Subject: Combination pliers with an angled head

Hello,

Our fitters and maintenance electricians work at panels and pipe runs below chest height, and with straight pliers they bend the wrist all day. We want combination pliers with the head turned 35 to 50° from the line of the handles. They should grip flat work, hold pipe and cut wire. They are for dead circuits only, so no voltage rating is needed.

At the tips they must pinch sheet and wire from 0.5 mm up. They must hold half-inch steel pipe, 21.3 mm outside. They must cut 2 mm hard steel wire of about 1,200 MPa with no more than 400 N from the hand, and soft copper down to 0.5 mm. The tips should open at least 35 mm.

The shut head has to enter gaps 35 mm wide and 13 mm deep, with the tips no more than 10 mm across at their ends. For the tool pouch, keep the length along the handles under 240 mm and the mass under 330 g. The handles must suit a hand 100 mm broad and measure no more than 75 mm across when shut. A strong user squeezes with 500 N, and nothing may take a lasting bend. Expect oily gloves and damp vans.

We need 50,000 a year at a middle price: a tradesman's tool, neither a giveaway nor a showpiece. They will be made at our own hand-tool works. Two limits there: each piece can be hardened only once, and an assembled tool gets bench handwork but no more machining.

Regards,
Purchasing, tools and workwear

**Design reasoning**

**What the hand and the work ask for**

A hand 100 mm broad, centred 120 mm from the pivot, covers 70 to 170 mm. At 500 N it gives 500 × 0.12 = 60 N·m. That makes:
- 1.2 kN at tips 50 mm out (60 / 0.05);
- 6 kN on something hard 10 mm from the pivot (60 / 0.01);
- about 6.4 kN on the pivot, which carries the jaw force plus most of the hand force.

A 2 mm wire of 1,200 MPa needs roughly 3.14 mm² × 1,200 = 3.8 kN to part.

**Turning the head without losing leverage**

1. *The head leans 43.5° in the plane in which the jaws open.* The alternative is to lean it out of that plane. Even at 35°, the least allowed, this cuts the hand's arm to 120 × cos 35° = 98 mm and twists the joint with 60 × sin 35° = 34 N·m. Leaning in the plane does neither.

2. *The levers differ.* One neck runs round the outside of the bend and one round the inside: the grip mouths lie 47 and 36 mm from the pivot. Two equal levers, one turned over, would send the handles to opposite sides. The grips can still be one shape, used twice.

3. *Two cheeks lap on one rivet.* In a box joint, one lever passes through the other and is closed round it. That puts forming and finishing after assembly, which the works rules out, and splits at most 13 mm into three layers. A lap needs two layers, and the head is 11 mm thick.

**Three jobs in 50 mm of jaw**

4. *The cutter sits against the pivot.* Its edges run from 9 to 26.5 mm. With the wire pushed home at about 10 mm, the hand needs 3.8 kN × 10 / 120, or about 315 N. At 20 mm it would need 630 N, over the limit.

5. *The pipe hollow comes next, centred at 34 mm.* It has four coarse crests in each jaw. A 21.3 mm pipe rests on two of them per jaw with the pliers about 29° open.

6. *Fine teeth fill the end.* There are eight 90° vees at 1.1 mm pitch. Shut, the jaw ends stay 0.15 mm apart and the fine crests 0.3 mm, so the cutting edges meet first and 0.5 mm sheet is still gripped. So is 0.5 mm wire laid along the jaw or pinched between the flat ends. Laid across the jaw in two facing vees, whose roots lie 0.7 mm from the middle, wire under 0.7 × √2 = 1 mm is loose. The vees must be made shallower before release, until they hold 0.5 mm.

7. *The joint opens 50°*, where each cheek's heel meets the other jaw's shoulder. The tips then stand 2 × 50 × sin 25° = 42 mm apart.

**Keeping the cut in line**

8. *The edges lie near the front face*, behind a 1 mm bevel. The cutting angle is 90°, with a 0.15 mm land. A pocket behind each edge clears the offcut.

9. *The rear cheek is 6.5 mm thick, the front one 4.5 mm.* The cutting force passes about 7 mm from the middle of the rear cheek but under 2 mm from the middle of the front one. At 6 kN the rear cheek is twisted by about 43 N·m, the front one by about 10.

10. *The throat stays tight.* The front cheek's round nose has a radius of 8.7 mm and runs inside a 9 mm shoulder. The 0.3 mm gap keeps out 0.5 mm copper. A 1 mm throat radius, with the gap to match, would let it slip in. The price is a sharp inside corner of R0.3.

11. *The rivet has three diameters.* The rear lever turns on a 9 mm journal and on the rim of a 12 mm sunken head; a 7 mm stem holds the front lever. The stem's shear is 6,400 N / 38.5 mm² = 166 MPa, and the journal's pressure 6,400 / 38 = 168 MPa. Play is 0.03 mm across and 0.02 mm along. The journal is longer than its bore by that 0.02 mm, so riveting cannot lock the joint.

**Steel that is hardened once**

12. *Both levers are 42CrMo4, hardened all through to 50 HRC.* A tougher body with separately hardened edges would be better, but needs two hardenings. Hardening the edges alone would leave the jaw roots soft, and these see an estimated 1,300 MPa in a hard cut.

13. *The necks are about 4 mm thick where they pass*, with 1 mm between them. Each then cranks to the middle plane and swells to a shank about 10 by 9 mm.

14. *The shanks taper to 3 by 5.1 mm over 120 mm.* With the hand's force at its centre, bending is near 300 MPa both at the grip's mouth and 55 mm inside. Parallel shanks would add over 60 g a pair and break the mass limit.

**Handles for an oily glove**

15. *Each grip is a hard PVC core under a soft TPE skin.* A dipped sleeve would follow the thin shank and press a narrow strip into the palm. The moulded grip is 16 mm thick at the mouth and 14.5 mm at the tail, with fifteen grooves 0.7 mm deep. PVC takes the adhesive that holds it to the steel.

16. *The grips splay 8° each*, which leaves room for fingers and keeps the shut handles about 64 mm across. There is no spring or latch; the hand opens the tool.

17. *A raised guard crosses each grip's back and sides.* Without it an oily glove could slide on to the mouths, which shut to within about 1.6 mm and can crush a finger when a wire lets go. The guard is part of the skin, 6 mm wide, and stands about 5 mm proud of the back and 4 mm of the sides. It stops the hand about 70 mm from the pivot, where the shut grips stand about 14 mm apart.

**Making the pieces**

- *Levers:* 50,000 of each pays for forging dies. Forging gives the bent necks and cranks directly; cutting from 11 mm plate would mean milling away over half the thickness at each neck. It asks for 5° draft, round corners and stock on the working faces. Joint, pocket and teeth are milled, so the teeth run straight across the jaw. After hardening and blackening, the flats, hole, joint face and edges are ground. Each jaw also has a facet along each edge of its back and a sunken panel with two ribs.
- *Rivet:* cold headed from 42CrMo4 wire bought toughened to 30 HRC. Head and journal are induction hardened and ground; the tail stays soft enough to spread.
- *Grip core:* injection moulded round a blade shaped like the shank.
- *Grip skin:* moulded over the core in a second mould. The grooves and the guard's faces lie along the mould's pull.
- *Bought in:* steel bar and wire, plastics, polyurethane adhesive and oil.

**Putting it together**

1. Oil the joint faces and lay the front lever on the rear one.
2. Push the rivet in from the rear until its shoulder seats.
3. Spread its tail flush into the front lever's countersink.
4. Shut the edges against the light and stone high spots off the lands.
5. Degrease and coat each shank, then press on a finished grip until the shank meets its stop.

**Check against the brief**

| Target | Verdict |
|---|---|
| Head turned 35 to 50° | Met: 43.5° |
| Grip from 0.5 mm | Sheet met: 0.3 mm between shut fine crests. Wire lying in a vee **missed**: loose below 1 mm |
| Hold 21.3 mm pipe | Fits; bite to be tested |
| 2 mm hard wire, 400 N | To be tested; about 315 N with the wire pushed home |
| 0.5 mm copper | To be tested; depends on the stoned lands and the throat's larger radius |
| Tips open 35 mm | Met: 42 mm |
| Head 35 × 13 mm, tips 10 mm | Met: 29 × 11 mm, about 7 mm |
| Length under 240 mm | Met: about 211 mm |
| Mass under 330 g | To be weighed: an estimated 273 to 297 g, up to about 322 g with the thicker head |
| Hand 100 mm broad; 75 mm across | Met for a bare hand: grips are free from about 70 to 172 mm; to be tried in gloves, and the grips lengthened if the hand overhangs. Across met: 64 mm |
| No lasting bend at 500 N | **Missed** in small spots |
| Oil and damp | To be tested, the guards with oily gloves too; ground faces have only oil against rust |
| Middle price | Not costed; the levers will dominate |

The lasting bend comes from the tight throat and from cutting so close to the pivot. With something uncuttable pushed home, the rear jaw's root reaches an estimated 1,650 MPa against a yield of about 1,450, and the front lever's throat yields in a tiny volume even in ordinary cuts. Samples must show whether this stays harmless. Either way the target stands: before release the head must be thickened at the rear jaw's root, within the 13 mm gap, and the front lever's throat given a larger radius, both worked out until 500 N stays below yield. This adds up to about 25 g, and 297 + 25 = 322 g is so close to 330 g that samples must be weighed. Also, 0.5 mm copper may have to be cut a little farther out.

Other trade-offs: edges at 50 HRC wear sooner than separately hardened ones and do not suit piano wire. The rivet's seam shows. The shut grips come within about 1.6 mm of each other at their mouths, and the core's uneven walls may sink. A finger that gets past the guards can still be crushed between the mouths when a wire lets go, so before release the guards must be tried with oily gloves, also with a finger hooked between the grips to open them. If a gloved finger needs more room there, the grips must be set wider, within the 75 mm across. The model that follows still has the head without the thicker root, the larger throat radius and the shallower vees.

design.py (build123d, millimetres) builds the pieces and their assembly, and ends with product, the parts list, where each made piece names the folder of its shop programs. Its other words: bodies: what moves as one, the first standing still; joins: how the copies of a body hold; joints: a tree, each at 0 in the pose drawn; holds_by: the pair that keeps a setting, or hand, or load; stops: copies that meet at the end of a range; order: each copy with the way it comes from, and how far; show: about six seconds of the product at work; stands: false if it is held, hung or bolted down; set: formed after fitting; in_place: wound, tied or threaded where it sits; yearly: how many are made in a year; spec: the ratings, loads, sizes and flows of such a product.

FILE: design.py
"""Combination pliers with an angled head, size 200: two forged levers, a flush rivet and two cushioned grips."""
from functools import cache
from math import atan2, copysign, cos, degrees, radians, sin, tan

from build123d import *


# A lever has its rivet on Z, its jaw along +X on the +Y side, and its cheek on the +Z side.
# Outlines are lists of corners (x, y, radius).
FRONT, REAR = 1, -1  # the two levers: the side, along Z, of the cutting edge and the sunken panel
JAW_L, HEAD_W, TIP_W = 50, 29, 3.5
HEAD_T = 11
HEAD_ANGLE, AXIS_OFFSET = 43.5, 22.5  # the handles' axis is turned from the jaws' and passes beside the rivet
STANDS_OPEN, STANCE, RIVET_HEIGHT = 40, 108, 153.5
FULL_OPEN = 50

# Forging
DRAFT, PARTING, STOCK = 5, 1.5, 1
JAW_OUTLINE = [(-5.5, -11.5, 3), (10, -8, 7), (10, -STOCK, 1), (JAW_L + STOCK, -STOCK, 1),
               (JAW_L + STOCK, TIP_W, 3.5), (23, HEAD_W / 2, 85)]
NECK_INSIDE = {FRONT: [(-3, HEAD_W / 2, 20), (-37, -0.5, 10)],
               REAR: [(-15.5, HEAD_W / 2, 10), (-22, 8, 4), (-23, 5, 2)]}
NECK_OUTSIDE = {FRONT: [(-39.5, -12.5, 25), (-7, -14.5, 1.5)],
                REAR: [(-22, -11.5, 9), (-7, -13.5, 1.5)]}
CHEEK = [(60, -25, 0), (60, 25, 0), (-19, 25, 0), (-33.5, 0, 5.5), (-21.5, -12.5, 33), (-2, -25, 0)]
BOSS_R, NECK_RELIEF = 18, 0.5  # the joint face is forged proud of the neck
STEP_SLOPE, EDGE_R = 40, 1
CRANK_X, CRANK_L, CRANK_R = {FRONT: -8, REAR: -2}, 6, 3  # the neck swells to the shank's thickness
FACET_Y, FACET_TURN = 3.5, 14
PANEL_X, PANEL_Y, PANEL_L, PANEL_SLANT = 12, 4.5, 13, 25
PANEL_DEPTH, PANEL_DRAFT, PANEL_R = 1.3, 12, 0.8
RIB_PITCH, RIB_W, RIB_H, RIB_R = 5, 1.4, 1.7, 0.5  # a vee, before its crest is rounded

# Joint
NOSE_R, NOSE_ARC, HEEL_R, THROAT_R = 8.7, 77, 3.5, 0.3
SHOULDER_R, SHOULDER_ARC, SHOULDER_X = NOSE_R + THROAT_R, 28, 5
HEEL_ANGLE = FULL_OPEN + degrees(atan2(HEAD_W / 2 - PARTING * tan(radians(DRAFT)), SHOULDER_X))  # the opening stop
LAP_Z = {FRONT: 1, REAR: -1}  # the joint face: the rear cheek, which a cut twists most, is the thicker one
LAP_R = 1  # the fillet at the shoulder's foot, and the chamfer under the nose that clears it
RELIEF_R, RELIEF_Z = 2.5, {FRONT: -0.5, REAR: -1}  # a ball rounds out the corner where nose, shoulder and pocket meet
PLAY, END_PLAY = 0.03, 0.02  # in all, across and along the rivet
STEM_D, SINK_D, JOURNAL_D, COUNTERBORE_D = 7, 9, 9, 12
RIVET_HEAD_H, RIVET_R = 2, 0.3  # the holes' chamfers lead the rivet in and clear its fillets
HEAD_SEAT = HEAD_T / 2 - RIVET_HEAD_H - END_PLAY

# Teeth and cutter
JAW_GAP = 0.15  # shut, at the tips: only the cutting edges meet
FINE_X, FINE_PITCH, FINE_COUNT, FINE_ROOT = 48.5, 1.1, 8, 0.7
PIPE_X, PIPE_ROOTS = 34, [(-5, 1.3), (-3, 2.7), (0, 3.4), (3, 2.7), (5, 1.3)]
CUTTER_END, BEVEL_W = 27, 1
FRONT_BEVEL, BACK_BEVEL, EDGE_LAND = 30, 60, 0.15
BLEND_R, POCKET_R, POCKET_L = 0.5, 7, 13  # the back bevel's blend into the nose: at the edge, and so far behind it
EDGE_TO, EDGE_Z = CUTTER_END - BLEND_R, HEAD_T / 2 - BEVEL_W * tan(radians(FRONT_BEVEL))

# A grip has its mouth at the origin, its shank along +X and its grooved back toward +Y.
MOUTH, SPLAY, MOUTH_SLANT = (34, 10), 8, 21  # along and beside the handles' axis
GRIP_BACK = [(-4.5, 11, 0), (17, 9.5, 200), (78, 12.5, 220), (140.5, 0.5, 0)]
GRIP_BELLY = [(3.5, -10, 0), (52, -7.5, 10), (58, -5, 12), (84, -6, 230), (130, -15, 0)]
GRIP_T = (16, 14.5)  # at mouth and tail
GRIP_SECTION = [(1, 0), (0.92, 0.5), (0.6, 0.92), (0, 1), (-0.6, 0.92), (-0.92, 0.5), (-1, 0)]  # parts of half width and thickness
MOUTH_R, TAIL_R, MOULD_DRAFT = 2, 3, 1
GROOVE_FROM, GROOVE_PITCH, GROOVES, GROUP_PITCH, GROUPS = 22, 4.5, 3, 23, 5
GROOVE = [(-3.5, 1, 0), (-0.5, -1, 2), (1, -3.5, 0.5), (3.5, -3.5, 0.5), (1.5, -0.5, 1), (2, 1, 0)]
GROOVE_DEPTH, SKIN_STEP = 0.7, 0.3  # the skin ends at a step above the core's rib
GUARD_AT, GUARD_L, GUARD_H, GUARD_T, GUARD_R = (31, -7), 6, 22.5, 24, (5, 2)  # between two groups of grooves
CORE_RIB = [(-0.5, 13.5, 0), (7.5, -4, 3), (48, -3.5, 3), (56, 2.5, 5), (88, 2.5, 230), (129, -6.5, 2.5),
            (137, 4, 0), (131.5, 5.5, 0), (125.5, -2.5, 1.5), (85, 6, 250), (7.5, 4, 2), (4.5, 13.5, 0)]

# Inside the grip
SHANK_L, SHANK_T, SHANK_TAPER = 120, 9, 1
SHANK = [(1, -5, 10), (55, -2.3, 100), (SHANK_L, -1.8, 1.5), (SHANK_L, 1.2, 1.5), (90, 4.3, 100), (-3.5, 5.5, 5)]
BOND_LINE = 0.2  # room a side for the adhesive, which takes up the forging's scatter
SPLINE_FROM, SPLINE_W, INTERFERENCE = 8, 1, 0.08  # four splines in the bore centre the shank and stop its end
CORE_BACK = [(-1, 8.5, 0), (15, 8, 100), (86, 8.5, 250), (122, 2.5, 30), (132.5, -0.5, 0)]
CORE_BELLY = [(5, -7.5, 0), (58, -4, 100), (114, -5, 20), (126, -11.5, 0)]
CORE_T, GATE_FLAT = (13, 11), 0.5
SLOT_AT, SLOT_TURN, SLOT_L, SLOT_T, SLOT_R = (SHANK_L + 2.5, 2.7), -14, 20, 3, 1


def line_through(corners, close=False):
    """Straights and tangent arcs through corners (x, y, radius)."""
    with BuildLine() as line:
        FilletPolyline([c[:2] for c in corners], radius=[c[2] for c in (corners if close else corners[1:-1])], close=close)
    return line.wire()


def rounded(corners):
    with BuildSketch() as sketch:
        add(Face(line_through(corners, close=True)))
    return sketch.face()


def beside(line, x):
    """The face between a line and the upright at x."""
    with BuildSketch() as sketch:
        with BuildLine():
            add(line)
            Polyline(line @ 0, (x, (line @ 0).Y), (x, (line @ 1).Y), line @ 1)
        make_face()
    return sketch.face()


def polar(radius, angle):
    return Vector(radius, 0).rotate(Axis.Z, angle)


def seat(side):
    """Where the grip sits on its lever."""
    return Rot(0, 0, 180 - side * HEAD_ANGLE) * Pos(0, side * AXIS_OFFSET) * Pos(MOUTH) * Rot(0, 0, SPLAY)


def drafted(outline, z, draft=DRAFT):
    """An outline drawn from the die's parting to the height z."""
    with BuildPart() as pad:
        extrude(outline, abs(z - PARTING), taper=draft)
        if z < PARTING:
            mirror(about=Plane.XY, mode=Mode.REPLACE)
    return Pos(0, 0, PARTING) * pad.part


def handle_bar(outline, at, crank, thickness=SHANK_T):
    """Neck and shank: half thickness where the necks cross, a crank before the grip's mouth, then a taper; edges rounded."""
    reach = SHANK_L + 10
    near, far = (thickness / 2 - x * tan(radians(SHANK_TAPER)) for x in (crank, reach))
    with BuildPart() as bar:
        add([drafted(outline, z) for z in (HEAD_T / 2, -HEAD_T / 2)])
        with BuildSketch(at * Rot(0, 0, MOUTH_SLANT) * Rot(90, 0, 0)):
            add(rounded([(-reach, NECK_RELIEF, 0), (crank - CRANK_L, NECK_RELIEF, CRANK_R), (crank, -near, CRANK_R),
                         (reach, -far, 0), (reach, far, 0), (crank, near, reach), (-reach, near, 0)]))
        extrude(amount=reach, both=True, mode=Mode.INTERSECT)
        walls = bar.faces().filter_by(lambda face: abs(face.normal_at().Z) < sin(radians(2 * DRAFT)))
        fillet(walls.edges() & (bar.faces() - walls).edges(), EDGE_R)
    return bar.part


def nose_line():
    """The cheek's round nose and its heel."""
    with BuildLine() as line:
        nose = CenterArc((0, 0), NOSE_R, 0, -NOSE_ARC)
        corner = polar(NOSE_R / cos(radians(HEEL_ANGLE - NOSE_ARC)), -HEEL_ANGLE)
        FilletPolyline(nose @ 1, corner, polar(BOSS_R, -HEEL_ANGLE), radius=HEEL_R)
    return line.wire()


def shoulder_line(offset=0):
    """The jaw's shoulder, inside which the other lever's nose swings."""
    r, x, a = SHOULDER_R - offset, SHOULDER_X - offset, radians(SHOULDER_ARC)
    with BuildLine() as line:
        Line((r, -2 * STOCK), (r, 0))
        arc = CenterArc((0, 0), r, 0, SHOULDER_ARC)
        Polyline(arc @ 1, (x, (r - x * cos(a)) / sin(a)), (x, BOSS_R))
    return line.wire()


def panel(side):
    """The room of a jaw's sunken panel, with its two ribs."""
    floor = Pos(PANEL_X + PANEL_L / 2, PANEL_Y, HEAD_T / 2 - PANEL_DEPTH)
    half, run = Vector(PANEL_L / 2, 0), polar(HEAD_W / 2, 90 + PANEL_SLANT)
    with BuildPart() as room:
        with BuildSketch(floor):
            add(rounded([(p.X, p.Y, PANEL_R) for p in (-half, half, run + half, run - half)]))
        extrude(amount=PANEL_DEPTH + 2 * STOCK, taper=-PANEL_DRAFT)
        fillet(room.edges().group_by(Axis.Z)[0], RIB_R)
        with BuildSketch(floor * Rot(0, 0, PANEL_SLANT) * Rot(90, 0, 0)):
            with GridLocations(RIB_PITCH * cos(radians(PANEL_SLANT)), 0, 2, 1):
                add(rounded([(0, -RIB_H, 0), (RIB_W, 0, 0), (RIB_W / 2, 0, RIB_R),
                             (0, RIB_H, RIB_R), (-RIB_W / 2, 0, RIB_R), (-RIB_W, 0, 0)]))
        extrude(amount=HEAD_W, both=True, mode=Mode.SUBTRACT)
        if side == REAR:
            mirror(about=Plane.XY, mode=Mode.REPLACE)
    return room.part


def forging(side):
    """A lever as forged, with stock on its flats, joint and teeth."""
    shank = [(*tuple((seat(side) * Pos(x, y)).position)[:2], r) for x, y, r in SHANK]
    outline = rounded(JAW_OUTLINE + NECK_INSIDE[side] + shank + NECK_OUTSIDE[side])
    top = HEAD_T / 2 + STOCK
    with BuildPart() as lever:
        add(handle_bar(outline.split(Plane.ZY), seat(side), CRANK_X[side]))
        add(drafted(outline, top) & drafted(rounded(CHEEK), top + STOCK, STEP_SLOPE))  # cheek and half the jaw
        add(drafted(outline, LAP_Z[side] - STOCK) & drafted(Face(Wire.make_circle(BOSS_R)), -top, STEP_SLOPE))  # joint face
        add(drafted(outline & beside(shoulder_line(1.5 * STOCK), 2 * JAW_L), -top))  # the jaw's other half
        # A facet along each edge of the jaw's back
        with BuildSketch(Pos(JAW_L, FACET_Y) * Rot(0, 0, -FACET_TURN) * Plane.YZ.offset(STOCK * 3).location):
            with Locations((0, HEAD_T / 2)):
                Polygon((-2, 2), (4, -4), (4, 2), align=None)
            mirror(about=Plane.XZ)
        extrude(amount=-JAW_L - NOSE_R, mode=Mode.SUBTRACT)
        add(panel(side), mode=Mode.SUBTRACT)
    return lever.part


def pocket_floor(side):
    """The back bevel: its origin lies where the edge meets the nose, and Z stands on it."""
    return Pos(NOSE_R, 0, side * (EDGE_Z - EDGE_LAND)) * Rot(90 + side * (90 - BACK_BEVEL), 0, 0)


def pocket(side):
    """The room behind the cutter. The edge is sharp up to the nose; behind it a widening blend carries the jaw's root."""
    length = CUTTER_END - NOSE_R
    with BuildPart() as room:
        for behind, radius in ((-STOCK, BLEND_R), (0, BLEND_R), (POCKET_L, POCKET_R)):
            with BuildSketch(pocket_floor(side) * Pos(0, -side * behind) * Rot(90, 0, 0)):
                add(rounded([(0, 0, radius), (length, 0, BLEND_R), (length, HEAD_T, 0), (0, HEAD_T, 0)]))
        loft(ruled=True)
        with BuildSketch(Pos(SHOULDER_R, 0, RELIEF_Z[side])):
            SlotCenterPoint((0, -NOSE_R / 2), (0, 0), 2 * RELIEF_R)
            split(bisect_by=Plane.YZ)
        revolve(axis=Axis((SHOULDER_R, 0, RELIEF_Z[side]), (0, 1, 0)))
    return room.part


def lap(side):
    """The room for the other lever's cheek."""
    with BuildPart() as room:
        with BuildSketch():
            Rectangle(2 * BOSS_R, 2 * BOSS_R)
            add(beside(shoulder_line(), JAW_L), mode=Mode.SUBTRACT)
        extrude(amount=-HEAD_T)
        fillet(room.edges().filter_by(lambda edge: shoulder_line().distance_to(edge @ 0.5) < 0.01), LAP_R)
        fillet(room.edges().group_by(Axis.X)[0].sort_by(Axis.Z)[-1], LAP_R)  # the run-out into the neck
    return Pos(0, 0, LAP_Z[side]) * room.part


def machined(side):
    """A lever without its hole: flats, lap, teeth and cutter."""
    nose, edge, face = nose_line(), Pos(CUTTER_END, 0, side * EDGE_Z), JAW_GAP / 2
    with BuildPart() as lever:
        add(forging(side))
        split(bisect_by=Plane.XY.offset(HEAD_T / 2), keep=Keep.BOTTOM)
        split(bisect_by=Plane.XY.offset(-HEAD_T / 2), keep=Keep.TOP)
        add(lap(side), mode=Mode.SUBTRACT)
        # Nose, the edge's land, jaw face, tip, and the vees between the teeth
        with BuildSketch() as mouth:
            with BuildLine():
                add(nose)
                Polyline(nose @ 0, (EDGE_TO, 0), (EDGE_TO, face), (JAW_L, face), (JAW_L, HEAD_W), (2 * JAW_L, (nose @ 1).Y), nose @ 1)
            make_face()
            fillet(mouth.vertices().sort_by_distance(nose @ 0)[0], THROAT_R)
            fine = [(FINE_X - k * FINE_PITCH, FINE_ROOT) for k in range(FINE_COUNT)]
            with Locations(fine + [(PIPE_X + x, y) for x, y in PIPE_ROOTS]):
                Rectangle(HEAD_T, HEAD_T, rotation=45, align=Align.MAX)
        extrude(amount=HEAD_T, both=True, mode=Mode.SUBTRACT)
        # The cutter's narrow front bevel, and the pocket that is its back bevel
        with BuildSketch(edge * Rot(side * (90 + FRONT_BEVEL), 0, 0)):
            RectangleRounded(CUTTER_END - NOSE_R, HEAD_T, BLEND_R, align=(Align.MAX, Align.MIN))
        extrude(amount=HEAD_W / 2, both=True, mode=Mode.SUBTRACT)
        add(pocket(side), mode=Mode.SUBTRACT)
        # The chamfer under the nose, from the relief to the heel
        path = (Pos(0, 0, LAP_Z[side]) * nose).trim(RELIEF_R / nose.length, 1)
        with BuildSketch(Plane(path @ 0, x_dir=(0, 0, 1), z_dir=path % 0)):
            RegularPolygon(LAP_R, 4)
        sweep(path=path, mode=Mode.SUBTRACT)
    return lever.part


def make_front_lever():
    with BuildPart() as lever:
        add(machined(FRONT))
        with Locations((0, 0, HEAD_T / 2)):
            CounterSinkHole(STEM_D / 2, SINK_D / 2, counter_sink_angle=90)
        chamfer(lever.edges().filter_by(GeomType.CIRCLE).sort_by_distance((0, 0, LAP_Z[FRONT]))[0], RIVET_R)
    return lever.part


def make_rear_lever():
    with BuildPart() as lever:
        add(machined(REAR))
        with Locations((0, 0, HEAD_T / 2)):
            CounterBoreHole(JOURNAL_D / 2, COUNTERBORE_D / 2, HEAD_T / 2 - HEAD_SEAT)
        chamfer(lever.edges().filter_by(GeomType.CIRCLE).sort_by_distance((0, 0, HEAD_SEAT))[0], RIVET_R)
    return lever.part


def make_rivet():
    """As set: the rear lever turns on its journal and on its head's rim; its shoulder bears on the front lever's joint face,
    and its tail fills the countersink, flush."""
    end, under, shoulder = HEAD_T / 2, RIVET_HEAD_H - HEAD_T / 2, LAP_Z[FRONT]
    rim, journal, stem, sink = (COUNTERBORE_D - PLAY) / 2, (JOURNAL_D - PLAY) / 2, STEM_D / 2, SINK_D / 2
    with BuildPart() as rivet:
        with BuildSketch(Plane.XZ):
            add(rounded([(0, -end, 0), (rim, -end, RIVET_R), (rim, under, 0), (journal, under, RIVET_R), (journal, shoulder, 0),
                         (stem, shoulder, RIVET_R), (stem, end - sink + stem, 0), (sink, end, 0), (0, end, 0)]))
        revolve(axis=Axis.Z)
    return rivet.part


def grip_loft(back_corners, belly_corners, thickness, inset=0, steps=36):
    """A smooth body of squarish oval section between two lines."""
    back, belly, sections = line_through(back_corners), line_through(belly_corners), []
    for t in (k / steps for k in range(steps + 1)):
        middle, half = (back @ t + belly @ t) / 2, (back @ t - belly @ t) / 2
        across = half - half.normalized() * inset
        high = Vector(0, 0, (thickness[0] * (1 - t) + thickness[1] * t) / 2 - inset)
        points = [middle + across * a + high * h for a, h in GRIP_SECTION]
        crown = Edge.make_spline(points, [high / 2, -high / 2], parameters=range(len(points)), scale=False)
        sections.append(Wire([crown, Edge.make_line(points[-1], middle), Edge.make_line(middle, points[0])]))
    with BuildPart() as body:
        add(Solid.make_loft(sections))
        mirror(about=Plane.XY)
    return body.part


@cache
def grip_outside(inset=0):
    """The whole grip without its guard, solid: a loft with rounded ends, and slanted grooves round its back."""
    back = line_through(GRIP_BACK)
    along = [GROOVE_FROM + g * GROUP_PITCH + k * GROOVE_PITCH for g in range(GROUPS) for k in range(GROOVES)]
    with BuildPart() as grooves:
        with BuildSketch():
            with Locations([back @ (s / back.length) for s in along]):
                add(rounded(GROOVE))
        extrude(amount=GRIP_T[0], both=True)
        add(grip_loft(GRIP_BACK, GRIP_BELLY, GRIP_T, GROOVE_DEPTH), mode=Mode.SUBTRACT)
    with BuildPart() as grip:
        add(grip_loft(GRIP_BACK, GRIP_BELLY, GRIP_T, inset))
        for end, radius in ((0, MOUTH_R), (-1, TAIL_R)):
            fillet(grip.faces().filter_by(GeomType.PLANE).sort_by(Axis.X)[end].edges(), radius)
        add(grooves.part, mode=Mode.SUBTRACT)
    return grip.part


def shank_room(gap):
    """The shank's shape with a gap all round, running on straight out of the mouth."""
    corners = [(x + gap * (x == SHANK_L), y + gap * copysign(1, y), r + gap) for x, y, r in SHANK]
    out = -SHANK_L / 3 - gap
    return handle_bar(rounded([(out, -SHANK_T - gap, 2), *corners, (out, SHANK_T + gap, 2)]), Location(), out - 10, SHANK_T + 2 * gap)


@cache
def grip_bore():
    """Room for the shank and its adhesive, less a spline along each wall."""
    with BuildPart() as splines:
        with BuildSketch(Plane.YZ.offset(SPLINE_FROM)):
            Rectangle(SPLINE_W, GRIP_T[0])
            Rectangle(GRIP_T[0], SPLINE_W)
        extrude(amount=SHANK_L)
        add(shank_room(-INTERFERENCE / 2), mode=Mode.SUBTRACT)
    with BuildPart() as bore:
        add(shank_room(BOND_LINE))
        add(splines.part, mode=Mode.SUBTRACT)
    return bore.part


def tail_slot():
    """Cores out the sleeve's tail from the belly; the skin flows through it, under the rib, into the grooved pad."""
    with BuildPart() as slot:
        with BuildSketch(Pos(SLOT_AT) * Rot(0, 0, SLOT_TURN) * Rot(90, 0, 0)):
            RectangleRounded(SLOT_L, SLOT_T, SLOT_R, align=(Align.MIN, Align.CENTER))
        extrude(amount=2 * SLOT_L, dir=(0, -1, 0), taper=-MOULD_DRAFT)
    return slot.part


@cache
def core_room():
    """The sleeve and its rib, which runs out past the grip's surface."""
    with BuildPart() as room:
        extrude(rounded(CORE_RIB), GRIP_T[0] / 2 + 1)
        draft(room.faces().sort_by(Axis.Z)[1:-1], Plane.XY, MOULD_DRAFT)
        mirror(about=Plane.XY)
        add(grip_loft(CORE_BACK, CORE_BELLY, CORE_T))
        add(tail_slot(), mode=Mode.SUBTRACT)
        split(bisect_by=Plane.YZ.offset(GATE_FLAT))
    return room.part


def make_grip_core():
    """The hard sleeve, pressed and bonded onto the shank. Its rib steadies it against the walls of the second mould, and keys the skin."""
    with BuildPart() as core:
        add(grip_loft(GRIP_BACK, GRIP_BELLY, GRIP_T, SKIN_STEP))
        add(core_room(), mode=Mode.INTERSECT)
        add(grip_bore(), mode=Mode.SUBTRACT)
    return core.part


def guard():
    """The skin's raised guard, across the grip's back and sides and over the core's rib: it stops the hand."""
    with BuildPart() as ridge:
        with BuildSketch(Pos(GUARD_AT) * Plane.YZ.location):
            RectangleRounded(GUARD_H, GUARD_T, GUARD_R[0], align=(Align.MIN, Align.CENTER))
        extrude(amount=GUARD_L)
        fillet(ridge.faces().filter_by(Axis.X).edges(), GUARD_R[1])
        add(grip_loft(GRIP_BACK, GRIP_BELLY, GRIP_T, SKIN_STEP), mode=Mode.SUBTRACT)
    return ridge.part


def make_grip_skin():
    """The soft cushion, moulded over the core."""
    with BuildPart() as skin:
        add(grip_outside())
        add(core_room(), mode=Mode.SUBTRACT)
        add(grip_bore(), mode=Mode.SUBTRACT)
        add(guard())
    return skin.part


UPRIGHT = Pos(0, 0, RIVET_HEIGHT) * Rot(90, 0, 0) * Rot(0, 0, STANCE)
PLACE = {FRONT: UPRIGHT * Rot(0, 0, STANDS_OPEN), REAR: UPRIGHT * Rot(180, 0, 0)}
GRIP_PLACE = {side: PLACE[side] * seat(side) for side in PLACE}

if __name__ == "__main__":
    core, skin = make_grip_core(), make_grip_skin()
    assembly = Compound(children=[
        PLACE[REAR] * make_rear_lever(),  # Rear lever-1
        PLACE[FRONT] * make_front_lever(),  # Front lever-1
        PLACE[FRONT] * make_rivet(),  # Rivet-1
        GRIP_PLACE[REAR] * core,  # Grip core-1
        GRIP_PLACE[REAR] * skin,  # Grip skin-1
        GRIP_PLACE[FRONT] * core,  # Grip core-2
        GRIP_PLACE[FRONT] * skin,  # Grip skin-2
    ])

SHUT, WIDE = -STANDS_OPEN, FULL_OPEN - STANDS_OPEN
# The levers are blackened all over, necks too, and then ground bright on flats and bevels
LEVER = {"material": "alloy steel 42CrMo4", "finish": "#808285 steel", "inside": "blackened steel"}

product = {
    "name": "Combination pliers with an angled head",
    "yearly": 50000,
    "pieces": {
        "Front lever": {"folder": "front_lever", **LEVER},
        "Rear lever": {"folder": "rear_lever", **LEVER},
        "Rivet": {"folder": "rivet", "material": LEVER["material"], "finish": LEVER["finish"], "set": True},
        "Grip core": {"folder": "grip_core", "material": "PVC", "finish": "#e8d83c plastic"},
        "Grip skin": {"folder": "grip_skin", "material": "TPE", "finish": "black rubber"},
    },
    "bodies": {"rear": ["Rear lever-1", "Grip core-1", "Grip skin-1"],
               "front": ["Front lever-1", "Rivet-1", "Grip core-2", "Grip skin-2"]},
    "joins": [["Rivet-1", "Front lever-1", "stake"],
              ["Grip core-1", "Rear lever-1", "press"], ["Grip core-1", "Rear lever-1", "glue"],
              ["Grip core-2", "Front lever-1", "press"], ["Grip core-2", "Front lever-1", "glue"],
              ["Grip skin-1", "Grip core-1", "overmould"], ["Grip skin-2", "Grip core-2", "overmould"]],
    "joints": [{"name": "jaws", "type": "hinge", "on": "rear", "moves": "front", "at": [0, 0, RIVET_HEIGHT], "axis": [0, -1, 0],
                "range": [SHUT, WIDE], "holds_by": "hand"}],
    # Shut, the cutting edges meet; wide open, each heel meets the other jaw's shoulder.
    "stops": [{"joint": "jaws", "at": end, "between": ["Front lever-1", "Rear lever-1"]} for end in (SHUT, WIDE)],
    # Once riveted, the pair is shut against the light and high spots on the lands are stoned off.
    # Each skin is injected over its core in a second mould; the shank is degreased and coated with polyurethane adhesive
    "order": [
        {"put": ["Rear lever-1"]},
        {"put": ["Front lever-1"], "from": [0, -1, 0], "travel": 2 * HEAD_T},
        {"put": ["Rivet-1"], "from": [0, 1, 0], "travel": 2 * HEAD_T},
        {"group": "rear grip", "steps": [{"put": ["Grip core-1"]}, {"put": ["Grip skin-1"], "in_place": "poured"}]},
        {"put": ["@rear grip"], "from": list(Plane(GRIP_PLACE[REAR]).x_dir), "travel": SHANK_L + 10},
        {"group": "front grip", "steps": [{"put": ["Grip core-2"]}, {"put": ["Grip skin-2"], "in_place": "poured"}]},
        {"put": ["@front grip"], "from": list(Plane(GRIP_PLACE[FRONT]).x_dir), "travel": SHANK_L + 10},
    ],
    "show": [{"move": {"jaws": to}, "seconds": 1.5} for to in (SHUT, WIDE, SHUT, 0)],
    "stands": False,  # held in the hand
    "spec": {"grams": 273, "loads": [{"joint": "jaws", "newtons": 500}]},  # a squeeze, spread along the grips
}
